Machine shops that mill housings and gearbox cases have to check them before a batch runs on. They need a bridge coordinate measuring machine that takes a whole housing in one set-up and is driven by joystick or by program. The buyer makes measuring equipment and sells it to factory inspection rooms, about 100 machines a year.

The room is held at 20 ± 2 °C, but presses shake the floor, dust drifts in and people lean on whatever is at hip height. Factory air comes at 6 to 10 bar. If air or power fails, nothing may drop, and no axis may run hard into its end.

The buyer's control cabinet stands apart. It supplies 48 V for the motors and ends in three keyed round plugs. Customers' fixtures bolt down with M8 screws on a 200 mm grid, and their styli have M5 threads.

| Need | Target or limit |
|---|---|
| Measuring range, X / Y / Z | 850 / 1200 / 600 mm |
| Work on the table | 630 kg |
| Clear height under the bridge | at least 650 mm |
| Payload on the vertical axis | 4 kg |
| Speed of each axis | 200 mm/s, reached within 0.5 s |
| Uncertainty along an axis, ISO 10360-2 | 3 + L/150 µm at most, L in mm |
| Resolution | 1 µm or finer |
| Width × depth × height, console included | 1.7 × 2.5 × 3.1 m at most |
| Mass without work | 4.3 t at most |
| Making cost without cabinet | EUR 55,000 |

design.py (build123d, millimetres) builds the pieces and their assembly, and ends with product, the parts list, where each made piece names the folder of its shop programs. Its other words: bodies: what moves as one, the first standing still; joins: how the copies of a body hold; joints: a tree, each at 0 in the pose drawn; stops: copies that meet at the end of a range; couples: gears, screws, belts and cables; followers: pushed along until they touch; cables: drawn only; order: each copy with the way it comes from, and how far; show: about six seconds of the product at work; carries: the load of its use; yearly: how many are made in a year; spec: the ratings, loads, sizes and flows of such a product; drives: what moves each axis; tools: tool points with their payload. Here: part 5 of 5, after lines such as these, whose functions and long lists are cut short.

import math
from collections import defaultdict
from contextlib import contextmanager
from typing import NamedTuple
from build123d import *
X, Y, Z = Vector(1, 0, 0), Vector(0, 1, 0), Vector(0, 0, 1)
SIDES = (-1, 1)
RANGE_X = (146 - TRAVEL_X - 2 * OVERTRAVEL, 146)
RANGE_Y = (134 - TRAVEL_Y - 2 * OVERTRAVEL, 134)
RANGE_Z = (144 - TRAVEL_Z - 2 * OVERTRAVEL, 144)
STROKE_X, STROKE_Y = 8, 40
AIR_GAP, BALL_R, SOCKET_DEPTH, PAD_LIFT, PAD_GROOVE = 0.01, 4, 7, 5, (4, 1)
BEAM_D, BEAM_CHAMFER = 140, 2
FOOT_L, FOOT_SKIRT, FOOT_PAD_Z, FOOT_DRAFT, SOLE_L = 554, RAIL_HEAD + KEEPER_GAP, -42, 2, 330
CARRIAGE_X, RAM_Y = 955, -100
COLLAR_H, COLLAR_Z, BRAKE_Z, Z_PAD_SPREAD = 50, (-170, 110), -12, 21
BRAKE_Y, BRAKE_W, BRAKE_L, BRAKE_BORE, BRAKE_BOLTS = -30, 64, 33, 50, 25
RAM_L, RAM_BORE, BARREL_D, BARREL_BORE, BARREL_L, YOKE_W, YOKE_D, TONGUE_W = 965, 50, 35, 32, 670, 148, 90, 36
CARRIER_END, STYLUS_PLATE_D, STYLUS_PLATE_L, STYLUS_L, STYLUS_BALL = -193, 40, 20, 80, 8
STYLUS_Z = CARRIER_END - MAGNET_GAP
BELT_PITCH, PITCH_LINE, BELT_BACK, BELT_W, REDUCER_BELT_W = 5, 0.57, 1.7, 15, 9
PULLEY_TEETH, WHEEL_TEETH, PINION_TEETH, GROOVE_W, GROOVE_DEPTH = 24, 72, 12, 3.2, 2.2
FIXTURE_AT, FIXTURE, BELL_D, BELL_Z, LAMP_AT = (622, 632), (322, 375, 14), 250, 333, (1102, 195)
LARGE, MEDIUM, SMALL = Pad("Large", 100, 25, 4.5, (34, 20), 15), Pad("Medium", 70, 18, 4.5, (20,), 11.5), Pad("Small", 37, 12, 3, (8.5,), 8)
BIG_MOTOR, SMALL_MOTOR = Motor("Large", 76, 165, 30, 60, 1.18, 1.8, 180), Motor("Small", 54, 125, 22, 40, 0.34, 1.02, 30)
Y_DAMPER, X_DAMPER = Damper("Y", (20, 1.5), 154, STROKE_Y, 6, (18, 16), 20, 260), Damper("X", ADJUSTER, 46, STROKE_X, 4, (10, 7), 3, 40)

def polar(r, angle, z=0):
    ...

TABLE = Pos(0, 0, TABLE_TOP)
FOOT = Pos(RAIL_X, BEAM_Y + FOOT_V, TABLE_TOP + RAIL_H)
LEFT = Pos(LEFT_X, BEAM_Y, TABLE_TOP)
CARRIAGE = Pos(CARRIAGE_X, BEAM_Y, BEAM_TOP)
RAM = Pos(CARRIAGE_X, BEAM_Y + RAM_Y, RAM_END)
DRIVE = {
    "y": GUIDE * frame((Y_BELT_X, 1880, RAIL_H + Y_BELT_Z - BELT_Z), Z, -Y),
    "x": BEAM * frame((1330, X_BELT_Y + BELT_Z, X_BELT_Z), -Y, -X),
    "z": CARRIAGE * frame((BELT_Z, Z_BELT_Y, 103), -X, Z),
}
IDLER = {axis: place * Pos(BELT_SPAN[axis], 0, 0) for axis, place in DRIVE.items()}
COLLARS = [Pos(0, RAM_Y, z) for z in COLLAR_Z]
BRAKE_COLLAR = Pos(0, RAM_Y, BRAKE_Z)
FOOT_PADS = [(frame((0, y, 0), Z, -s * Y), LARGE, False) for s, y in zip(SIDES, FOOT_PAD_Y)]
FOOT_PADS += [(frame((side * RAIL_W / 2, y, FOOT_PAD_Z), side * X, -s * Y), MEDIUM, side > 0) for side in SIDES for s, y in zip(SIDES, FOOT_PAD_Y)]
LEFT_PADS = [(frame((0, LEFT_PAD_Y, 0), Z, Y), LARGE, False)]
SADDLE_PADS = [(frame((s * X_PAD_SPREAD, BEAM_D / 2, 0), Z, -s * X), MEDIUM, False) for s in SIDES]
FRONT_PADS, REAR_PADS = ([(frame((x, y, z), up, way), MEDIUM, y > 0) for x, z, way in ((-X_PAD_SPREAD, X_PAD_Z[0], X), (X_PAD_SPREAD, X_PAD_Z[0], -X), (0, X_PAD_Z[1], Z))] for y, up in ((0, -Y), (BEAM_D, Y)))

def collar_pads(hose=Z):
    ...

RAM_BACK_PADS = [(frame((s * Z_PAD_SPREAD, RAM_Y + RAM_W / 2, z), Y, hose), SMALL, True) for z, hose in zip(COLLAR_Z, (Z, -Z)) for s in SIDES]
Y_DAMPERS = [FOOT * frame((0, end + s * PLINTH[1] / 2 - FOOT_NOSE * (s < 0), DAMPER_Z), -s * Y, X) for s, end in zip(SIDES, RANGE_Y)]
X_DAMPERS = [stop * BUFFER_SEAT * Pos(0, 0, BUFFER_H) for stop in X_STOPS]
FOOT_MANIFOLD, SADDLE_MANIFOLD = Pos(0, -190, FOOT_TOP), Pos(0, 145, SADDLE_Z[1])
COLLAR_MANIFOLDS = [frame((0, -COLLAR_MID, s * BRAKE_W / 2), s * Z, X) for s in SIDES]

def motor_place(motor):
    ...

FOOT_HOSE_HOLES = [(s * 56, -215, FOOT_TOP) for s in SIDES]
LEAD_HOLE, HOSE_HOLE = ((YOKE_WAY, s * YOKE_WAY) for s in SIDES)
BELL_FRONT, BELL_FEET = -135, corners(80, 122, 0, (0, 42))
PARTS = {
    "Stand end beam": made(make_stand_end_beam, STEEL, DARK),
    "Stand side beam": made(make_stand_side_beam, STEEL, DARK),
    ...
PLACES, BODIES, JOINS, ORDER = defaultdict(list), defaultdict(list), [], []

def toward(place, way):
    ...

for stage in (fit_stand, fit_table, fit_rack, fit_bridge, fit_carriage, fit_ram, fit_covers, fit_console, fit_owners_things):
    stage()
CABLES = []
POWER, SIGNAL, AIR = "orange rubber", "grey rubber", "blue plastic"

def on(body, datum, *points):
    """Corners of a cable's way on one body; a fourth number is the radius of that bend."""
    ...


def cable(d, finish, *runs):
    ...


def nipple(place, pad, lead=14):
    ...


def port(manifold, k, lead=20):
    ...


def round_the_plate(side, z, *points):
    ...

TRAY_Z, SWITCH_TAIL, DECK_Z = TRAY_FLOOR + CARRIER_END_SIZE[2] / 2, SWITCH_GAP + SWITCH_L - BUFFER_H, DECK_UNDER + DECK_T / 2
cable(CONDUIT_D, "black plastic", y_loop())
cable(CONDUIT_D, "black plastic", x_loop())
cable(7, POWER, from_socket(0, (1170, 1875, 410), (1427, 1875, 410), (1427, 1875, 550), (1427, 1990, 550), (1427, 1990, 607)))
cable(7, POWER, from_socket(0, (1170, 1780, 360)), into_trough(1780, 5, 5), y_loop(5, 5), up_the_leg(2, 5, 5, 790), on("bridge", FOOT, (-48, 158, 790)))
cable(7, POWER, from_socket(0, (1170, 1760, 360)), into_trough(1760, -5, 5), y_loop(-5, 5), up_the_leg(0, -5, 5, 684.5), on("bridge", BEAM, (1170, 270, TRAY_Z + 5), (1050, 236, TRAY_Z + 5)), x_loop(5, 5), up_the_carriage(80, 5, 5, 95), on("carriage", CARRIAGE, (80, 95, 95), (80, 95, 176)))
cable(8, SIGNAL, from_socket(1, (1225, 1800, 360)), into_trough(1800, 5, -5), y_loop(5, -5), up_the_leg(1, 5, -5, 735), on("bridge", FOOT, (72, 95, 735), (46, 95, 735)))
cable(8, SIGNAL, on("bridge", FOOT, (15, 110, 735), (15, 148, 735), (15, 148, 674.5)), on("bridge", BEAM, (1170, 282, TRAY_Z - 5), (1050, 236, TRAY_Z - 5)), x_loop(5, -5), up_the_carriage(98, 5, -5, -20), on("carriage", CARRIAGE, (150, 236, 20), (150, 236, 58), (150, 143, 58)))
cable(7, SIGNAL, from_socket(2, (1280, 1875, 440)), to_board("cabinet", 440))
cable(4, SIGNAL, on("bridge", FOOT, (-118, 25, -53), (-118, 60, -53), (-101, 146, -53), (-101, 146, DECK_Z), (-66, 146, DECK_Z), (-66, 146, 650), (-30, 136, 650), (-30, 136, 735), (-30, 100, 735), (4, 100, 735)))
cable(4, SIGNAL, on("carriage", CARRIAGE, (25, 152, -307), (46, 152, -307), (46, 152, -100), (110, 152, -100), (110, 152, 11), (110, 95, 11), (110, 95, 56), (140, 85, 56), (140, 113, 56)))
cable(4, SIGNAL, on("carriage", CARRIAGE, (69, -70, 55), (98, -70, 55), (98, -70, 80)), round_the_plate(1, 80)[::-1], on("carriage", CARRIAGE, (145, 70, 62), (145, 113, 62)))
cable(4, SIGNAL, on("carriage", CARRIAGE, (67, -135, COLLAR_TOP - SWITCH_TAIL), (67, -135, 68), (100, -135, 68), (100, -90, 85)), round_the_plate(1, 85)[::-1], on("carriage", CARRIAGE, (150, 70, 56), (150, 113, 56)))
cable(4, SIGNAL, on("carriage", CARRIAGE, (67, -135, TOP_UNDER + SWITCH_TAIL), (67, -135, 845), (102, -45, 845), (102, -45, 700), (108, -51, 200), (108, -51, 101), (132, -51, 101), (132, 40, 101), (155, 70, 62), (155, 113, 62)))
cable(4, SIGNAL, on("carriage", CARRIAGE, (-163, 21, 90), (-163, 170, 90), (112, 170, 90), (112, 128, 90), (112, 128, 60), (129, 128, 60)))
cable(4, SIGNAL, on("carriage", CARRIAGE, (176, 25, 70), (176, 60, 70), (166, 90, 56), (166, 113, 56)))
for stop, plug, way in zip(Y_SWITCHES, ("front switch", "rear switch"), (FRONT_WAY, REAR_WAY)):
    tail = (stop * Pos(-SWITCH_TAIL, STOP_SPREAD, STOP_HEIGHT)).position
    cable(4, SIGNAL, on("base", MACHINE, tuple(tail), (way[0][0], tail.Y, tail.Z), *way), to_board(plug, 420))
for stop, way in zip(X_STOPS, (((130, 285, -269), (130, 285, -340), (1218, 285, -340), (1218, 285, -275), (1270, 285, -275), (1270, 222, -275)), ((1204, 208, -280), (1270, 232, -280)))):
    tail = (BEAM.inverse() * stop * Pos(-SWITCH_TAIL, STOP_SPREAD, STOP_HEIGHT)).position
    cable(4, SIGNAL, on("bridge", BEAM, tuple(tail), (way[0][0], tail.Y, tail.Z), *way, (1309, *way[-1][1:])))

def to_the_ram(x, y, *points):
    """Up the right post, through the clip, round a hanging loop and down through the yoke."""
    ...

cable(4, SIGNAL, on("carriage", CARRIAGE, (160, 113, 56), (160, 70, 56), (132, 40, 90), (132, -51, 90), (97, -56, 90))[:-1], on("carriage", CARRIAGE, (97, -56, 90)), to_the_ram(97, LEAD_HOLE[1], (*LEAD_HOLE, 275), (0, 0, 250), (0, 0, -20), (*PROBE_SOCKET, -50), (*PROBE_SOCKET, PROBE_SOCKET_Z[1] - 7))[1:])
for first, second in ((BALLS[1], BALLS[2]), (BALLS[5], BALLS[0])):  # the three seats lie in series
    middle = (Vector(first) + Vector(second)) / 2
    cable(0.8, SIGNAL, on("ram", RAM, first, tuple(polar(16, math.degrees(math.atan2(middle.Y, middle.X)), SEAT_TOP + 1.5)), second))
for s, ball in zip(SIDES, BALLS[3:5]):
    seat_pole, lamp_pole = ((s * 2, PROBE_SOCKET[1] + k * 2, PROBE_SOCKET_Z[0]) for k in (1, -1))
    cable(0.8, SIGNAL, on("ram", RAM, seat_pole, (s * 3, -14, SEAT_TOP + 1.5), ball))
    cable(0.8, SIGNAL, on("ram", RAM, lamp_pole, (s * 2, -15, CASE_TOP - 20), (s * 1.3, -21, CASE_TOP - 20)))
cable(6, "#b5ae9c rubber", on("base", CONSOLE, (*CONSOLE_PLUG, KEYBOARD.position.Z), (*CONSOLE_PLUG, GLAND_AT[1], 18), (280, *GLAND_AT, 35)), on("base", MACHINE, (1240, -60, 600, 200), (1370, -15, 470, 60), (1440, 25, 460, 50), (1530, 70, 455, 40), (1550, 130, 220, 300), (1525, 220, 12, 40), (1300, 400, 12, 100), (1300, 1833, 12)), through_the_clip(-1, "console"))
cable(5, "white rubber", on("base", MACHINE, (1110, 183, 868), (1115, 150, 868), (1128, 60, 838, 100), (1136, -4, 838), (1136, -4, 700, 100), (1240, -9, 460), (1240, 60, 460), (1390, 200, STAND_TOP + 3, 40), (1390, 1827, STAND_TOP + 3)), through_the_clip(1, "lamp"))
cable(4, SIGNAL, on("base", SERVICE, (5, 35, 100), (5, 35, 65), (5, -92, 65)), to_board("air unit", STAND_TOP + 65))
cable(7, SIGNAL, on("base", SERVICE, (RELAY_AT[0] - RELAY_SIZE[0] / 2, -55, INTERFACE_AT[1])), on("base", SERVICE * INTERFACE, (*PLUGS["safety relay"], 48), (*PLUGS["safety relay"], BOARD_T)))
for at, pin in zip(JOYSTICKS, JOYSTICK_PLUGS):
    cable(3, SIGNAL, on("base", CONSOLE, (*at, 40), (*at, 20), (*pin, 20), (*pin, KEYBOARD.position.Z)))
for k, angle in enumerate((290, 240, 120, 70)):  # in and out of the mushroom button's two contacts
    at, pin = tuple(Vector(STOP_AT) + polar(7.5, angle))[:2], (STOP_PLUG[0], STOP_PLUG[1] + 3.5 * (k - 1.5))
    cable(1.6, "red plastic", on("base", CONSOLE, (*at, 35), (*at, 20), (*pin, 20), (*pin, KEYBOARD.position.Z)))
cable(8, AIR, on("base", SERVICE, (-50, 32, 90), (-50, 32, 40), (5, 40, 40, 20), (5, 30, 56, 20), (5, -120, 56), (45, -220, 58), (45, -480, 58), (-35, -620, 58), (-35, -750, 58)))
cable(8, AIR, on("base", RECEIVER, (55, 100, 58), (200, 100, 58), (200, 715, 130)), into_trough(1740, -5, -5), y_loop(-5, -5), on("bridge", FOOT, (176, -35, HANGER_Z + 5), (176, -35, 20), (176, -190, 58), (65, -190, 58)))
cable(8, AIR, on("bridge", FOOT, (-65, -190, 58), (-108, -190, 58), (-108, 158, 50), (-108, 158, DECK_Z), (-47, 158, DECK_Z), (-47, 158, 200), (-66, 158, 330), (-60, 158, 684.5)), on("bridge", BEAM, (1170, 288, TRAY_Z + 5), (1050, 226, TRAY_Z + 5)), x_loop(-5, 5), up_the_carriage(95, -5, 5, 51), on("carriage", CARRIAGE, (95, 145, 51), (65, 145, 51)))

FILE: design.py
cable(4, AIR, on("bridge", FOOT, *port(FOOT_MANIFOLD, 0, 22), (-106, -190, 91), (-106, 135, DECK_Z), (-66, 135, DECK_Z), (-60, 135, 673)), on("bridge", LEFT, (42, 278, 773), (42, 278, 15), (0, 200, 15), *nipple(*LEFT_PADS[0][:2])))
for k, (place, pad, sprung) in enumerate(FOOT_PADS):
    lead, tip = nipple(place, pad)
    side = 1 if tip[0] > 0 or (tip[0] == 0 and tip[1] > 0) else -1
    x, y = FOOT_HOSE_HOLES[side > 0][:2]
    inside = [(x, y, 15), (0, y, 15)] if pad is LARGE else [(x, y, 15), (tip[0], -150, 15), (tip[0], -150, FOOT_PAD_Z)]
    inside = inside if tip[1] < 0 else [(x, y, 15), (x, 90, 15), (tip[0], 125, tip[2])] if pad is LARGE else [(x, y, 15), (tip[0], -100, 15), (tip[0], 100, FOOT_PAD_Z)]
    cable(4, AIR, on("bridge", FOOT, *port(FOOT_MANIFOLD, (1, 8, 2, 3, 6, 7)[k], 22), (x, y, 91), *inside, tip))
for k, (place, pad, sprung) in enumerate(SADDLE_PADS + FRONT_PADS + REAR_PADS):
    lead, tip = nipple(place, pad)
    side = 1 if place.position.X > 0 else -1
    x, y = side * (110 if k < 2 else 88 if tip[2] < -100 else 98), 70 if k < 2 else 52 if tip[1] < 0 else 88
    down = [] if k < 2 else [(x, tip[1], 11.5), (x, tip[1], tip[2])] if tip[2] > -100 else [(x, tip[1], 11.5), (x, tip[1], -60), (*tip[:2], -150)]
    cable(4, AIR, on("carriage", CARRIAGE, *port(SADDLE_MANIFOLD, (0, 9, 1, 8, 2, 3, 7, 4)[k], 16 + 2 * k), (x, 145, 78 + 2 * k), (x, y, 78 + 2 * k), (x, y, 11.5), *down, tip))
for side, k in zip(SIDES, (5, 6)):
    cable(4, AIR, on("carriage", CARRIAGE, *port(SADDLE_MANIFOLD, k, 38), (side * 163, 145, 100), (side * 163, 60, 100), (side * 163, 60, 62), (side * 163, 25, 62)))
cable(4, AIR, on("carriage", CARRIAGE, (142, 10, 72), (125, 10, 72), (125, -20, 96), (125, -51, 96), (103, -56, 96)), to_the_ram(103, HOSE_HOLE[1], (*HOSE_HOLE, RAM_L - 2), (*tuple(polar(BARREL_D / 2, 45))[:2], RAM_L - 14))[1:])
cable(4, AIR, on("carriage", CARRIAGE, (-142, 10, 62), (-125, 10, 62), (-125, -20, 80), (-125, -51, 80), (-100, -51, 80), (-100, -130, 80), (-100, -130, BRAKE_Z + BRAKE_W / 2)))
cable(4, AIR, on("carriage", CARRIAGE, (-100, -130, BRAKE_Z - BRAKE_W / 2), (-100, -130, -75), (-100, -182, -75), (100, -182, -75), (100, -130, -75), (100, -130, BRAKE_Z - BRAKE_W / 2)))
cable(6, AIR, on("carriage", CARRIAGE, (-65, 145, 51), (-132, 145, 51), (-132, 90, 94)), round_the_plate(-1, 94, (-98, -167, 94), (-98, -167, 28), (-65, -167, 28))[1:])
cable(6, AIR, on("carriage", CARRIAGE, (65, -167, 28), (95, -167, 28), (95, -167, -52), (65, -167, -52)))
for level, (manifold, hose) in enumerate(zip(COLLAR_MANIFOLDS, (Z, -Z))):
    pads = [(COLLARS[level] * place, pad) for place, pad, sprung in collar_pads(hose)] + [(place, pad) for place, pad, sprung in RAM_BACK_PADS[2 * level : 2 * level + 2]]
    for k, (place, pad) in zip((3, 9, 4, 6, 2, 1), pads):
        (lead, tip), (start, out) = nipple(place, pad), port(BRAKE_COLLAR * manifold, k)
        z, side = (lead[2] + out[2]) / 2, 1 if k == 9 else -1
        round_ram = [] if tip[1] < RAM_Y else [(side * 52, -156, z)] if tip[1] < -90 else [(-54, -156, z), (-54, tip[1], z)]
        cable(4, AIR, on("carriage", CARRIAGE, start, (*out[:2], z), *round_ram, (*tip[:2], z), tip))

PAD_INLET, PAD_OUTLET = ((LEFT * LEFT_PADS[0][0] * Pos(x, 0, z)).position for x, z in ((LARGE.d / 2 + 8, LARGE.port), (-LARGE.grooves[-1], LARGE.graphite + PAD_GROOVE[1] / 2)))
PAD_FLOW = {"of": "air", "bar": 5, "in": PAD_INLET, "out": PAD_OUTLET, "bore": PAD_GROOVE[1]}  # from a pad's nipple to the grooves behind its graphite


# ---------------------------------------------------------------- motion

RATIO, MM_A_TURN, EFFICIENCY, SPEED = WHEEL_TEETH / PINION_TEETH, PULLEY_TEETH * BELT_PITCH, 0.95, 200
AXES = {  # the body that it runs on, the body that it moves, its place, direction, range with the dampers pushed home, motor, its copy, and which way the shaft turns
    "y": ("base", "bridge", FOOT, Y, (RANGE_Y[0] - STROKE_Y, RANGE_Y[1] + STROKE_Y), BIG_MOTOR, 1, -1),
    "x": ("bridge", "carriage", CARRIAGE * Pos(0, BEAM_D / 2, 0), X, (RANGE_X[0] - STROKE_X, RANGE_X[1] + STROKE_X), SMALL_MOTOR, 1, -1),
    "z": ("carriage", "ram", CARRIAGE * Pos(0, RAM_Y, 0), Z, RANGE_Z, SMALL_MOTOR, 2, 1),
}
# At 500 mm/s2 the bridge asks 170 N and the carriage 35 N. The counterbalance is set to what the ram carries; the 230 N of ram and payload are under
# the Z peak. The Y peak is what its reducer belt bears. No pad lifts at the rated force, and the amplifier holds Y to 250 N in use.
JOINTS, COUPLES, DRIVES = [], [], []
for k, (axis, (on, moves, datum, way, span, motor, number, sense)) in enumerate(AXES.items(), 1):
    JOINTS.append({"name": axis, "type": "slide", "on": on, "moves": moves, "at": datum.position, "axis": way, "range": span})
    for part, place in (("shaft", DRIVE[axis]), ("rotor", DRIVE[axis] * motor_place(motor)), ("idler", IDLER[axis])):
        JOINTS.append({"name": f"{axis} {part}", "type": "hinge", "on": on, "moves": f"{axis} {part}", "at": place.position, "axis": toward(place, Z)})
    COUPLES += [
        {"follows": f"{axis} shaft", "drive": axis, "ratio": sense * 360 / MM_A_TURN, "between": [f"Drive pulley-{k}", f"Belt clamp-{k}"], "belt": f"{axis.upper()} belt-1"},
        {"follows": f"{axis} idler", "drive": f"{axis} shaft", "between": [f"Idler-{k}", f"Drive pulley-{k}"], "belt": f"{axis.upper()} belt-1"},
        {"follows": f"{axis} rotor", "drive": f"{axis} shaft", "between": [f"Motor pinion-{k}", f"Reducer wheel-{k}"], "belt": f"Reducer belt-{k}"},
    ]
    rated, peak = (round(torque * RATIO * EFFICIENCY * 2000 * math.pi / MM_A_TURN) for torque in (motor.torque, motor.peak))
    DRIVES.append({"joint": axis, "by": [f"{motor.name} motor-{number}", f"{motor.name} rotor-{number}"], "rated": rated, "peak": peak, "speed": SPEED, "brake": axis == "z"})

STOPS = [{"joint": "z", "at": end, "between": ["Yoke-1", f"Buffer-{k}"]} for k, end in enumerate(RANGE_Z, 1)]
FOLLOWERS = []
for axis, damper, places, strikers in (("y", Y_DAMPER, Y_DAMPERS, ("Striker-1", "Leg plinth-1")), ("x", X_DAMPER, X_DAMPERS, ("Rear plate-1", "Rear plate-1"))):
    for k, (place, striker, end) in enumerate(zip(places, strikers, AXES[axis][4]), 1):
        name, rod = f"{axis} damper {k}", f"{damper.name} damper rod-{k}"
        JOINTS.append({"name": name, "type": "slide", "on": AXES[axis][0], "moves": name, "at": place.position, "axis": toward(place, -Z), "range": (0, damper.stroke)})
        FOLLOWERS.append({"joint": name, "between": [rod, striker], "toward": -1})
        STOPS.append({"joint": axis, "at": end, "between": [striker, rod]})

TIP = (RAM * Pos(0, 0, STYLUS_Z - STYLUS_PLATE_L - STYLUS_L)).position
BELL = (TABLE * Pos(FIXTURE_AT[0], FIXTURE_AT[1] + BELL_FRONT, BELL_Z)).position
REACH, TOUCH = BELL - TIP, STYLUS_BALL / 2 + 0.2
SHOW = [
    {"move": {"z": 140}, "seconds": 0.4},
    {"move": {"y": REACH.Y + 30, "x": REACH.X}, "seconds": 1.3},
    {"move": {"z": REACH.Z + 147.3 + TOUCH}, "seconds": 0.4},
    {"move": {"z": REACH.Z + 180}, "seconds": 0.2},
    {"move": {"y": REACH.Y - 48}, "seconds": 0.3},
    {"move": {"z": REACH.Z + BELL_D / 2}, "seconds": 0.3},
    {"move": {"y": REACH.Y - TOUCH}, "seconds": 0.3},
    {"move": {"y": REACH.Y - 48}, "seconds": 0.2},
    {"move": {"x": REACH.X - 140}, "seconds": 0.3},
    {"move": {"z": REACH.Z - BELL_Z + FIXTURE[2] + TOUCH}, "seconds": 0.7},
    {"move": {"z": 140}, "seconds": 0.7},
    {"move": {"y": 0, "x": 0}, "seconds": 1.2},
    {"move": {"z": 0}, "seconds": 0.3},
]


def placed(name):
    shape = PARTS[name][0]()
    return [place * shape for place in PLACES[name]]


if __name__ == "__main__":
    assembly = Compound(children=[
        *placed("Stand end beam"),  # Stand end beam
        *placed("Stand side beam"),  # Stand side beam
        *placed("Stand bearer"),  # Stand bearer
        *placed("Pedestal"),  # Pedestal
        *placed("Stand plate"),  # Stand plate
        *placed("Skirt bracket"),  # Skirt bracket
        *placed("Front skirt"),  # Front skirt
        *placed("Rear skirt"),  # Rear skirt
        *placed("Short skirt"),  # Short skirt
        *placed("Long skirt"),  # Long skirt
        *placed("Service plate"),  # Service plate
        *placed("Interface board"),  # Interface board
        *placed("Table insert"),  # Table insert
        *placed("Large pad"),  # Large pad
        *placed("Medium pad"),  # Medium pad
        *placed("Small pad"),  # Small pad
        *placed("Pad adjuster"),  # Pad adjuster
        *placed("Spring sleeve"),  # Spring sleeve
        *placed("Pad plunger"),  # Pad plunger
        *placed("Y drive plate"),  # Y drive plate
        *placed("Drive plate"),  # Drive plate
        *placed("Bearing cap"),  # Bearing cap
        *placed("Bearing bracket"),  # Bearing bracket
        *placed("Drive shaft"),  # Drive shaft
        *placed("Reducer wheel"),  # Reducer wheel
        *placed("Idler plate"),  # Idler plate
        *placed("Idler bush"),  # Idler bush
        *placed("Spacer"),  # Spacer
        *placed("Drive ledge"),  # Drive ledge
        *placed("Belt angle"),  # Belt angle
        *placed("Drive arm"),  # Drive arm
        *placed("Stop bracket"),  # Stop bracket
        *placed("Damper plate"),  # Damper plate
        *placed("Cover sill"),  # Cover sill
        *placed("Carrier hanger"),  # Carrier hanger
        *placed("Inner guide cover"),  # Inner guide cover
        *placed("Outer guide cover"),  # Outer guide cover
        *placed("Cover rail"),  # Cover rail
        *placed("Front end cap"),  # Front end cap
        *placed("Rear end cap"),  # Rear end cap
        *placed("Cap angle"),  # Cap angle
        *placed("Dust band"),  # Dust band
        *placed("Band clamp"),  # Band clamp
        *placed("Band bar"),  # Band bar
        *placed("Right foot"),  # Right foot
        *placed("Keeper"),  # Keeper
        *placed("Right sole"),  # Right sole
        *placed("Leg plinth"),  # Leg plinth
        *placed("Striker"),  # Striker
        *placed("Leg deck"),  # Leg deck
        *placed("Right leg"),  # Right leg
        *placed("Right leg head"),  # Right leg head
        *placed("Left sole"),  # Left sole
        *placed("Left leg"),  # Left leg
        *placed("Left leg head"),  # Left leg head
        *placed("Left leg cover"),  # Left leg cover
        *placed("Left leg panel"),  # Left leg panel
        *placed("Right leg cover"),  # Right leg cover
        *placed("Right leg panel"),  # Right leg panel
        *placed("Beam tray"),  # Beam tray
        *placed("Tray bracket"),  # Tray bracket
        *placed("Front plate"),  # Front plate
        *placed("Rear plate"),  # Rear plate
        *placed("Saddle"),  # Saddle
        *placed("Guide collar"),  # Guide collar
        *placed("Brake collar"),  # Brake collar
        *placed("Brake shoe"),  # Brake shoe
        *placed("Tower post"),  # Tower post
        *placed("Tower top"),  # Tower top
        *placed("Tower floor"),  # Tower floor
        *placed("Front shell"),  # Front shell
        *placed("Rear shell"),  # Rear shell
        *placed("Tower cap"),  # Tower cap
        *placed("Hood"),  # Hood
        *placed("Yoke"),  # Yoke
        *placed("Wire hanger"),  # Wire hanger
        *placed("Brake strip"),  # Brake strip
        *placed("Probe adapter"),  # Probe adapter
        *placed("Probe ring"),  # Probe ring
        *placed("Probe case"),  # Probe case
        *placed("Probe seat"),  # Probe seat
        *placed("Stylus carrier"),  # Stylus carrier
        *placed("Probe spring"),  # Probe spring
        *placed("Stylus plate"),  # Stylus plate
        *placed("Rack foot"),  # Rack foot
        *placed("Rack post"),  # Rack post
        *placed("Tall post"),  # Tall post
        *placed("Rack rail"),  # Rack rail
        *placed("Short rail"),  # Short rail
        *placed("Stylus port"),  # Stylus port
        *placed("Sphere base"),  # Sphere base
        *placed("Sphere post"),  # Sphere post
        *placed("Console post"),  # Console post
        *placed("Console hook"),  # Console hook
        *placed("Console tray"),  # Console tray
        *placed("Console case"),  # Console case
        *placed("Console panel"),  # Console panel
        *placed("Key plate"),  # Key plate
        *placed("Console pillar"),  # Console pillar
        *placed("Console board"),  # Console board
        *placed("Table"),  # Table
        *placed("Guide rail"),  # Guide rail
        *placed("Scale bar"),  # Scale bar
        *placed("Beam"),  # Beam
        *placed("Ram"),  # Ram
        *placed("Isolator"),  # Isolator
        *placed("Levelling foot"),  # Levelling foot
        *placed("Air unit"),  # Air unit
        *placed("Air receiver"),  # Air receiver
        *placed("Socket"),  # Socket
        *placed("Grommet"),  # Grommet
        *placed("Large graphite"),  # Large graphite
        *placed("Medium graphite"),  # Medium graphite
        *placed("Small graphite"),  # Small graphite
        *placed("Medium disc springs"),  # Medium disc springs
        *placed("Small disc springs"),  # Small disc springs
        *placed("Hose nipple"),  # Hose nipple
        *placed("Manifold"),  # Manifold
        *placed("Regulator"),  # Regulator
        *placed("Brake valve"),  # Brake valve
        *placed("Junction box"),  # Junction box
        *placed("Safety relay"),  # Safety relay
        *placed("Cable clip"),  # Cable clip
        *placed("Large motor"),  # Large motor
        *placed("Large rotor"),  # Large rotor
        *placed("Small motor"),  # Small motor
        *placed("Small rotor"),  # Small rotor
        *placed("Inner ring 6001"),  # Inner ring 6001
        *placed("Outer ring 6001"),  # Outer ring 6001
        *placed("Inner ring 6000"),  # Inner ring 6000
        *placed("Outer ring 6000"),  # Outer ring 6000
        *placed("Inner ring 608"),  # Inner ring 608
        *placed("Outer ring 608"),  # Outer ring 608
        *placed("Drive pulley"),  # Drive pulley
        *placed("Idler"),  # Idler
        *placed("Motor pinion"),  # Motor pinion
        *placed("Reducer belt"),  # Reducer belt
        *placed("Y belt"),  # Y belt
        *placed("X belt"),  # X belt
        *placed("Z belt"),  # Z belt
        *placed("Belt clamp"),  # Belt clamp
        *placed("Buffer"),  # Buffer
        *placed("Y damper"),  # Y damper
        *placed("Y damper rod"),  # Y damper rod
        *placed("X damper"),  # X damper
        *placed("X damper rod"),  # X damper rod
        *placed("Limit switch"),  # Limit switch
        *placed("Y scale"),  # Y scale
        *placed("X scale"),  # X scale
        *placed("Z scale"),  # Z scale
        *placed("Reading head"),  # Reading head
        *placed("Carrier end"),  # Carrier end
        *placed("Brake cylinder"),  # Brake cylinder
        *placed("Brake piston"),  # Brake piston
        *placed("Brake lining"),  # Brake lining
        *placed("Balance barrel"),  # Balance barrel
        *placed("Balance rod"),  # Balance rod
        *placed("Wire link"),  # Wire link
        *placed("Hose-break valve"),  # Hose-break valve
        *placed("Probe socket"),  # Probe socket
        *placed("Diaphragm"),  # Diaphragm
        *placed("Stylus"),  # Stylus
        *placed("Short stylus"),  # Short stylus
        *placed("Sphere stem"),  # Sphere stem
        *placed("Reference sphere"),  # Reference sphere
        *placed("Thumb screw"),  # Thumb screw
        *placed("Key"),  # Key
        *placed("Start key"),  # Start key
        *placed("Step key"),  # Step key
        *placed("Halt key"),  # Halt key
        *placed("Light pipe"),  # Light pipe
        *placed("Display"),  # Display
        *placed("Joystick"),  # Joystick
        *placed("Stop collar"),  # Stop collar
        *placed("Stop button"),  # Stop button
        *placed("Panel nut"),  # Panel nut
        *placed("Fixture"),  # Fixture
        *placed("Workpiece"),  # Workpiece
        *placed("Lamp base"),  # Lamp base
        *placed("Lamp neck"),  # Lamp neck
        *placed("Lamp head"),  # Lamp head
        *placed("Tip stop"),  # Tip stop
        *placed("Nut M16"),  # Nut M16
        *placed("Nut M6"),  # Nut M6
        *placed("Socket nut"),  # Socket nut
        *placed("Sleeve nut"),  # Sleeve nut
        *placed("Adjuster nut"),  # Adjuster nut
        *placed("Gland nut"),  # Gland nut
        *placed("Switch nut"),  # Switch nut
        *placed("Set screw M5"),  # Set screw M5
        *placed("Set screw M4"),  # Set screw M4
        *placed("Set screw M3"),  # Set screw M3
        *placed("Dowel 8"),  # Dowel 8
        *placed("Dowel 6"),  # Dowel 6
        *placed("Index pin"),  # Index pin
        *placed("Washer M12"),  # Washer M12
        *placed("O-ring"),  # O-ring
        *placed("Contact pin"),  # Contact pin
        *placed("Pin insulator"),  # Pin insulator
        *placed("Contact ball"),  # Contact ball
        *placed("Magnet"),  # Magnet
        *placed("Probe lamp"),  # Probe lamp
        *placed("Gland"),  # Gland
        *placed("Clinch nut M5"),  # Clinch nut M5
        *placed("Clinch nut M4"),  # Clinch nut M4
        *placed("Standoff"),  # Standoff
        *placed("Stud"),  # Stud
        *placed("Cover ring"),  # Cover ring
        *placed("Pillar 20"),  # Pillar 20
        *placed("Pillar 70"),  # Pillar 70
        *placed("Cap screw M10x25"),  # Cap screw M10x25
        *placed("Cap screw M6x12"),  # Cap screw M6x12
        *placed("Cap screw M4x12"),  # Cap screw M4x12
        *placed("Button screw M3x6"),  # Button screw M3x6
        *placed("Button screw M5x8"),  # Button screw M5x8
        *placed("Cap screw M12x300"),  # Cap screw M12x300
        *placed("Cap screw M6x40"),  # Cap screw M6x40
        *placed("Cap screw M6x20"),  # Cap screw M6x20
        *placed("Cap screw M8x40"),  # Cap screw M8x40
        *placed("Cap screw M6x16"),  # Cap screw M6x16
        *placed("Button screw M4x10"),  # Button screw M4x10
        *placed("Cap screw M4x16"),  # Cap screw M4x16
        *placed("Cap screw M6x25"),  # Cap screw M6x25
        *placed("Cap screw M8x45"),  # Cap screw M8x45
        *placed("Cap screw M6x55"),  # Cap screw M6x55
        *placed("Cap screw M5x20"),  # Cap screw M5x20
        *placed("Cap screw M8x25"),  # Cap screw M8x25
        *placed("Cap screw M5x16"),  # Cap screw M5x16
        *placed("Cap screw M4x25"),  # Cap screw M4x25
        *placed("Cap screw M4x45"),  # Cap screw M4x45
        *placed("Cap screw M8x30"),  # Cap screw M8x30
        *placed("Cap screw M8x16"),  # Cap screw M8x16
        *placed("Button screw M6x12"),  # Button screw M6x12
        *placed("Cap screw M10x35"),  # Cap screw M10x35
        *placed("Cap screw M8x35"),  # Cap screw M8x35
        *placed("Cap screw M5x40"),  # Cap screw M5x40
        *placed("Cap screw M6x30"),  # Cap screw M6x30
        *placed("Button screw M6x20"),  # Button screw M6x20
        *placed("Cap screw M5x25"),  # Cap screw M5x25
        *placed("Cap screw M3x25"),  # Cap screw M3x25
        *placed("Button screw M4x8"),  # Button screw M4x8
        *placed("Button screw M4x30"),  # Button screw M4x30
        *placed("Button screw M5x16"),  # Button screw M5x16
        *placed("Button screw M5x10"),  # Button screw M5x10
        *placed("Button screw M4x12"),  # Button screw M4x12
    ])

product = {
    "name": "Bridge coordinate measuring machine 850 x 1200 x 600",
    "yearly": 100,
    "pieces": {name: entry for name, (maker, entry) in PARTS.items()},
    "bodies": BODIES,
    "joins": JOINS,
    "joints": JOINTS,
    "couples": COUPLES,
    "stops": STOPS,
    "followers": FOLLOWERS,
    "drives": DRIVES,
    "tools": [{"on": "Stylus-1", "at": TIP, "payload_kg": 4}],  # the payload hangs on the ram's end, not on the stylus
    "cables": CABLES,
    "order": ORDER,
    "show": SHOW,
    "carries": [{"on": ["Table-1"], "newtons": 6300}],
    "spec": {"grams": 3800000, "volts": 48, "flows": [PAD_FLOW]},
}
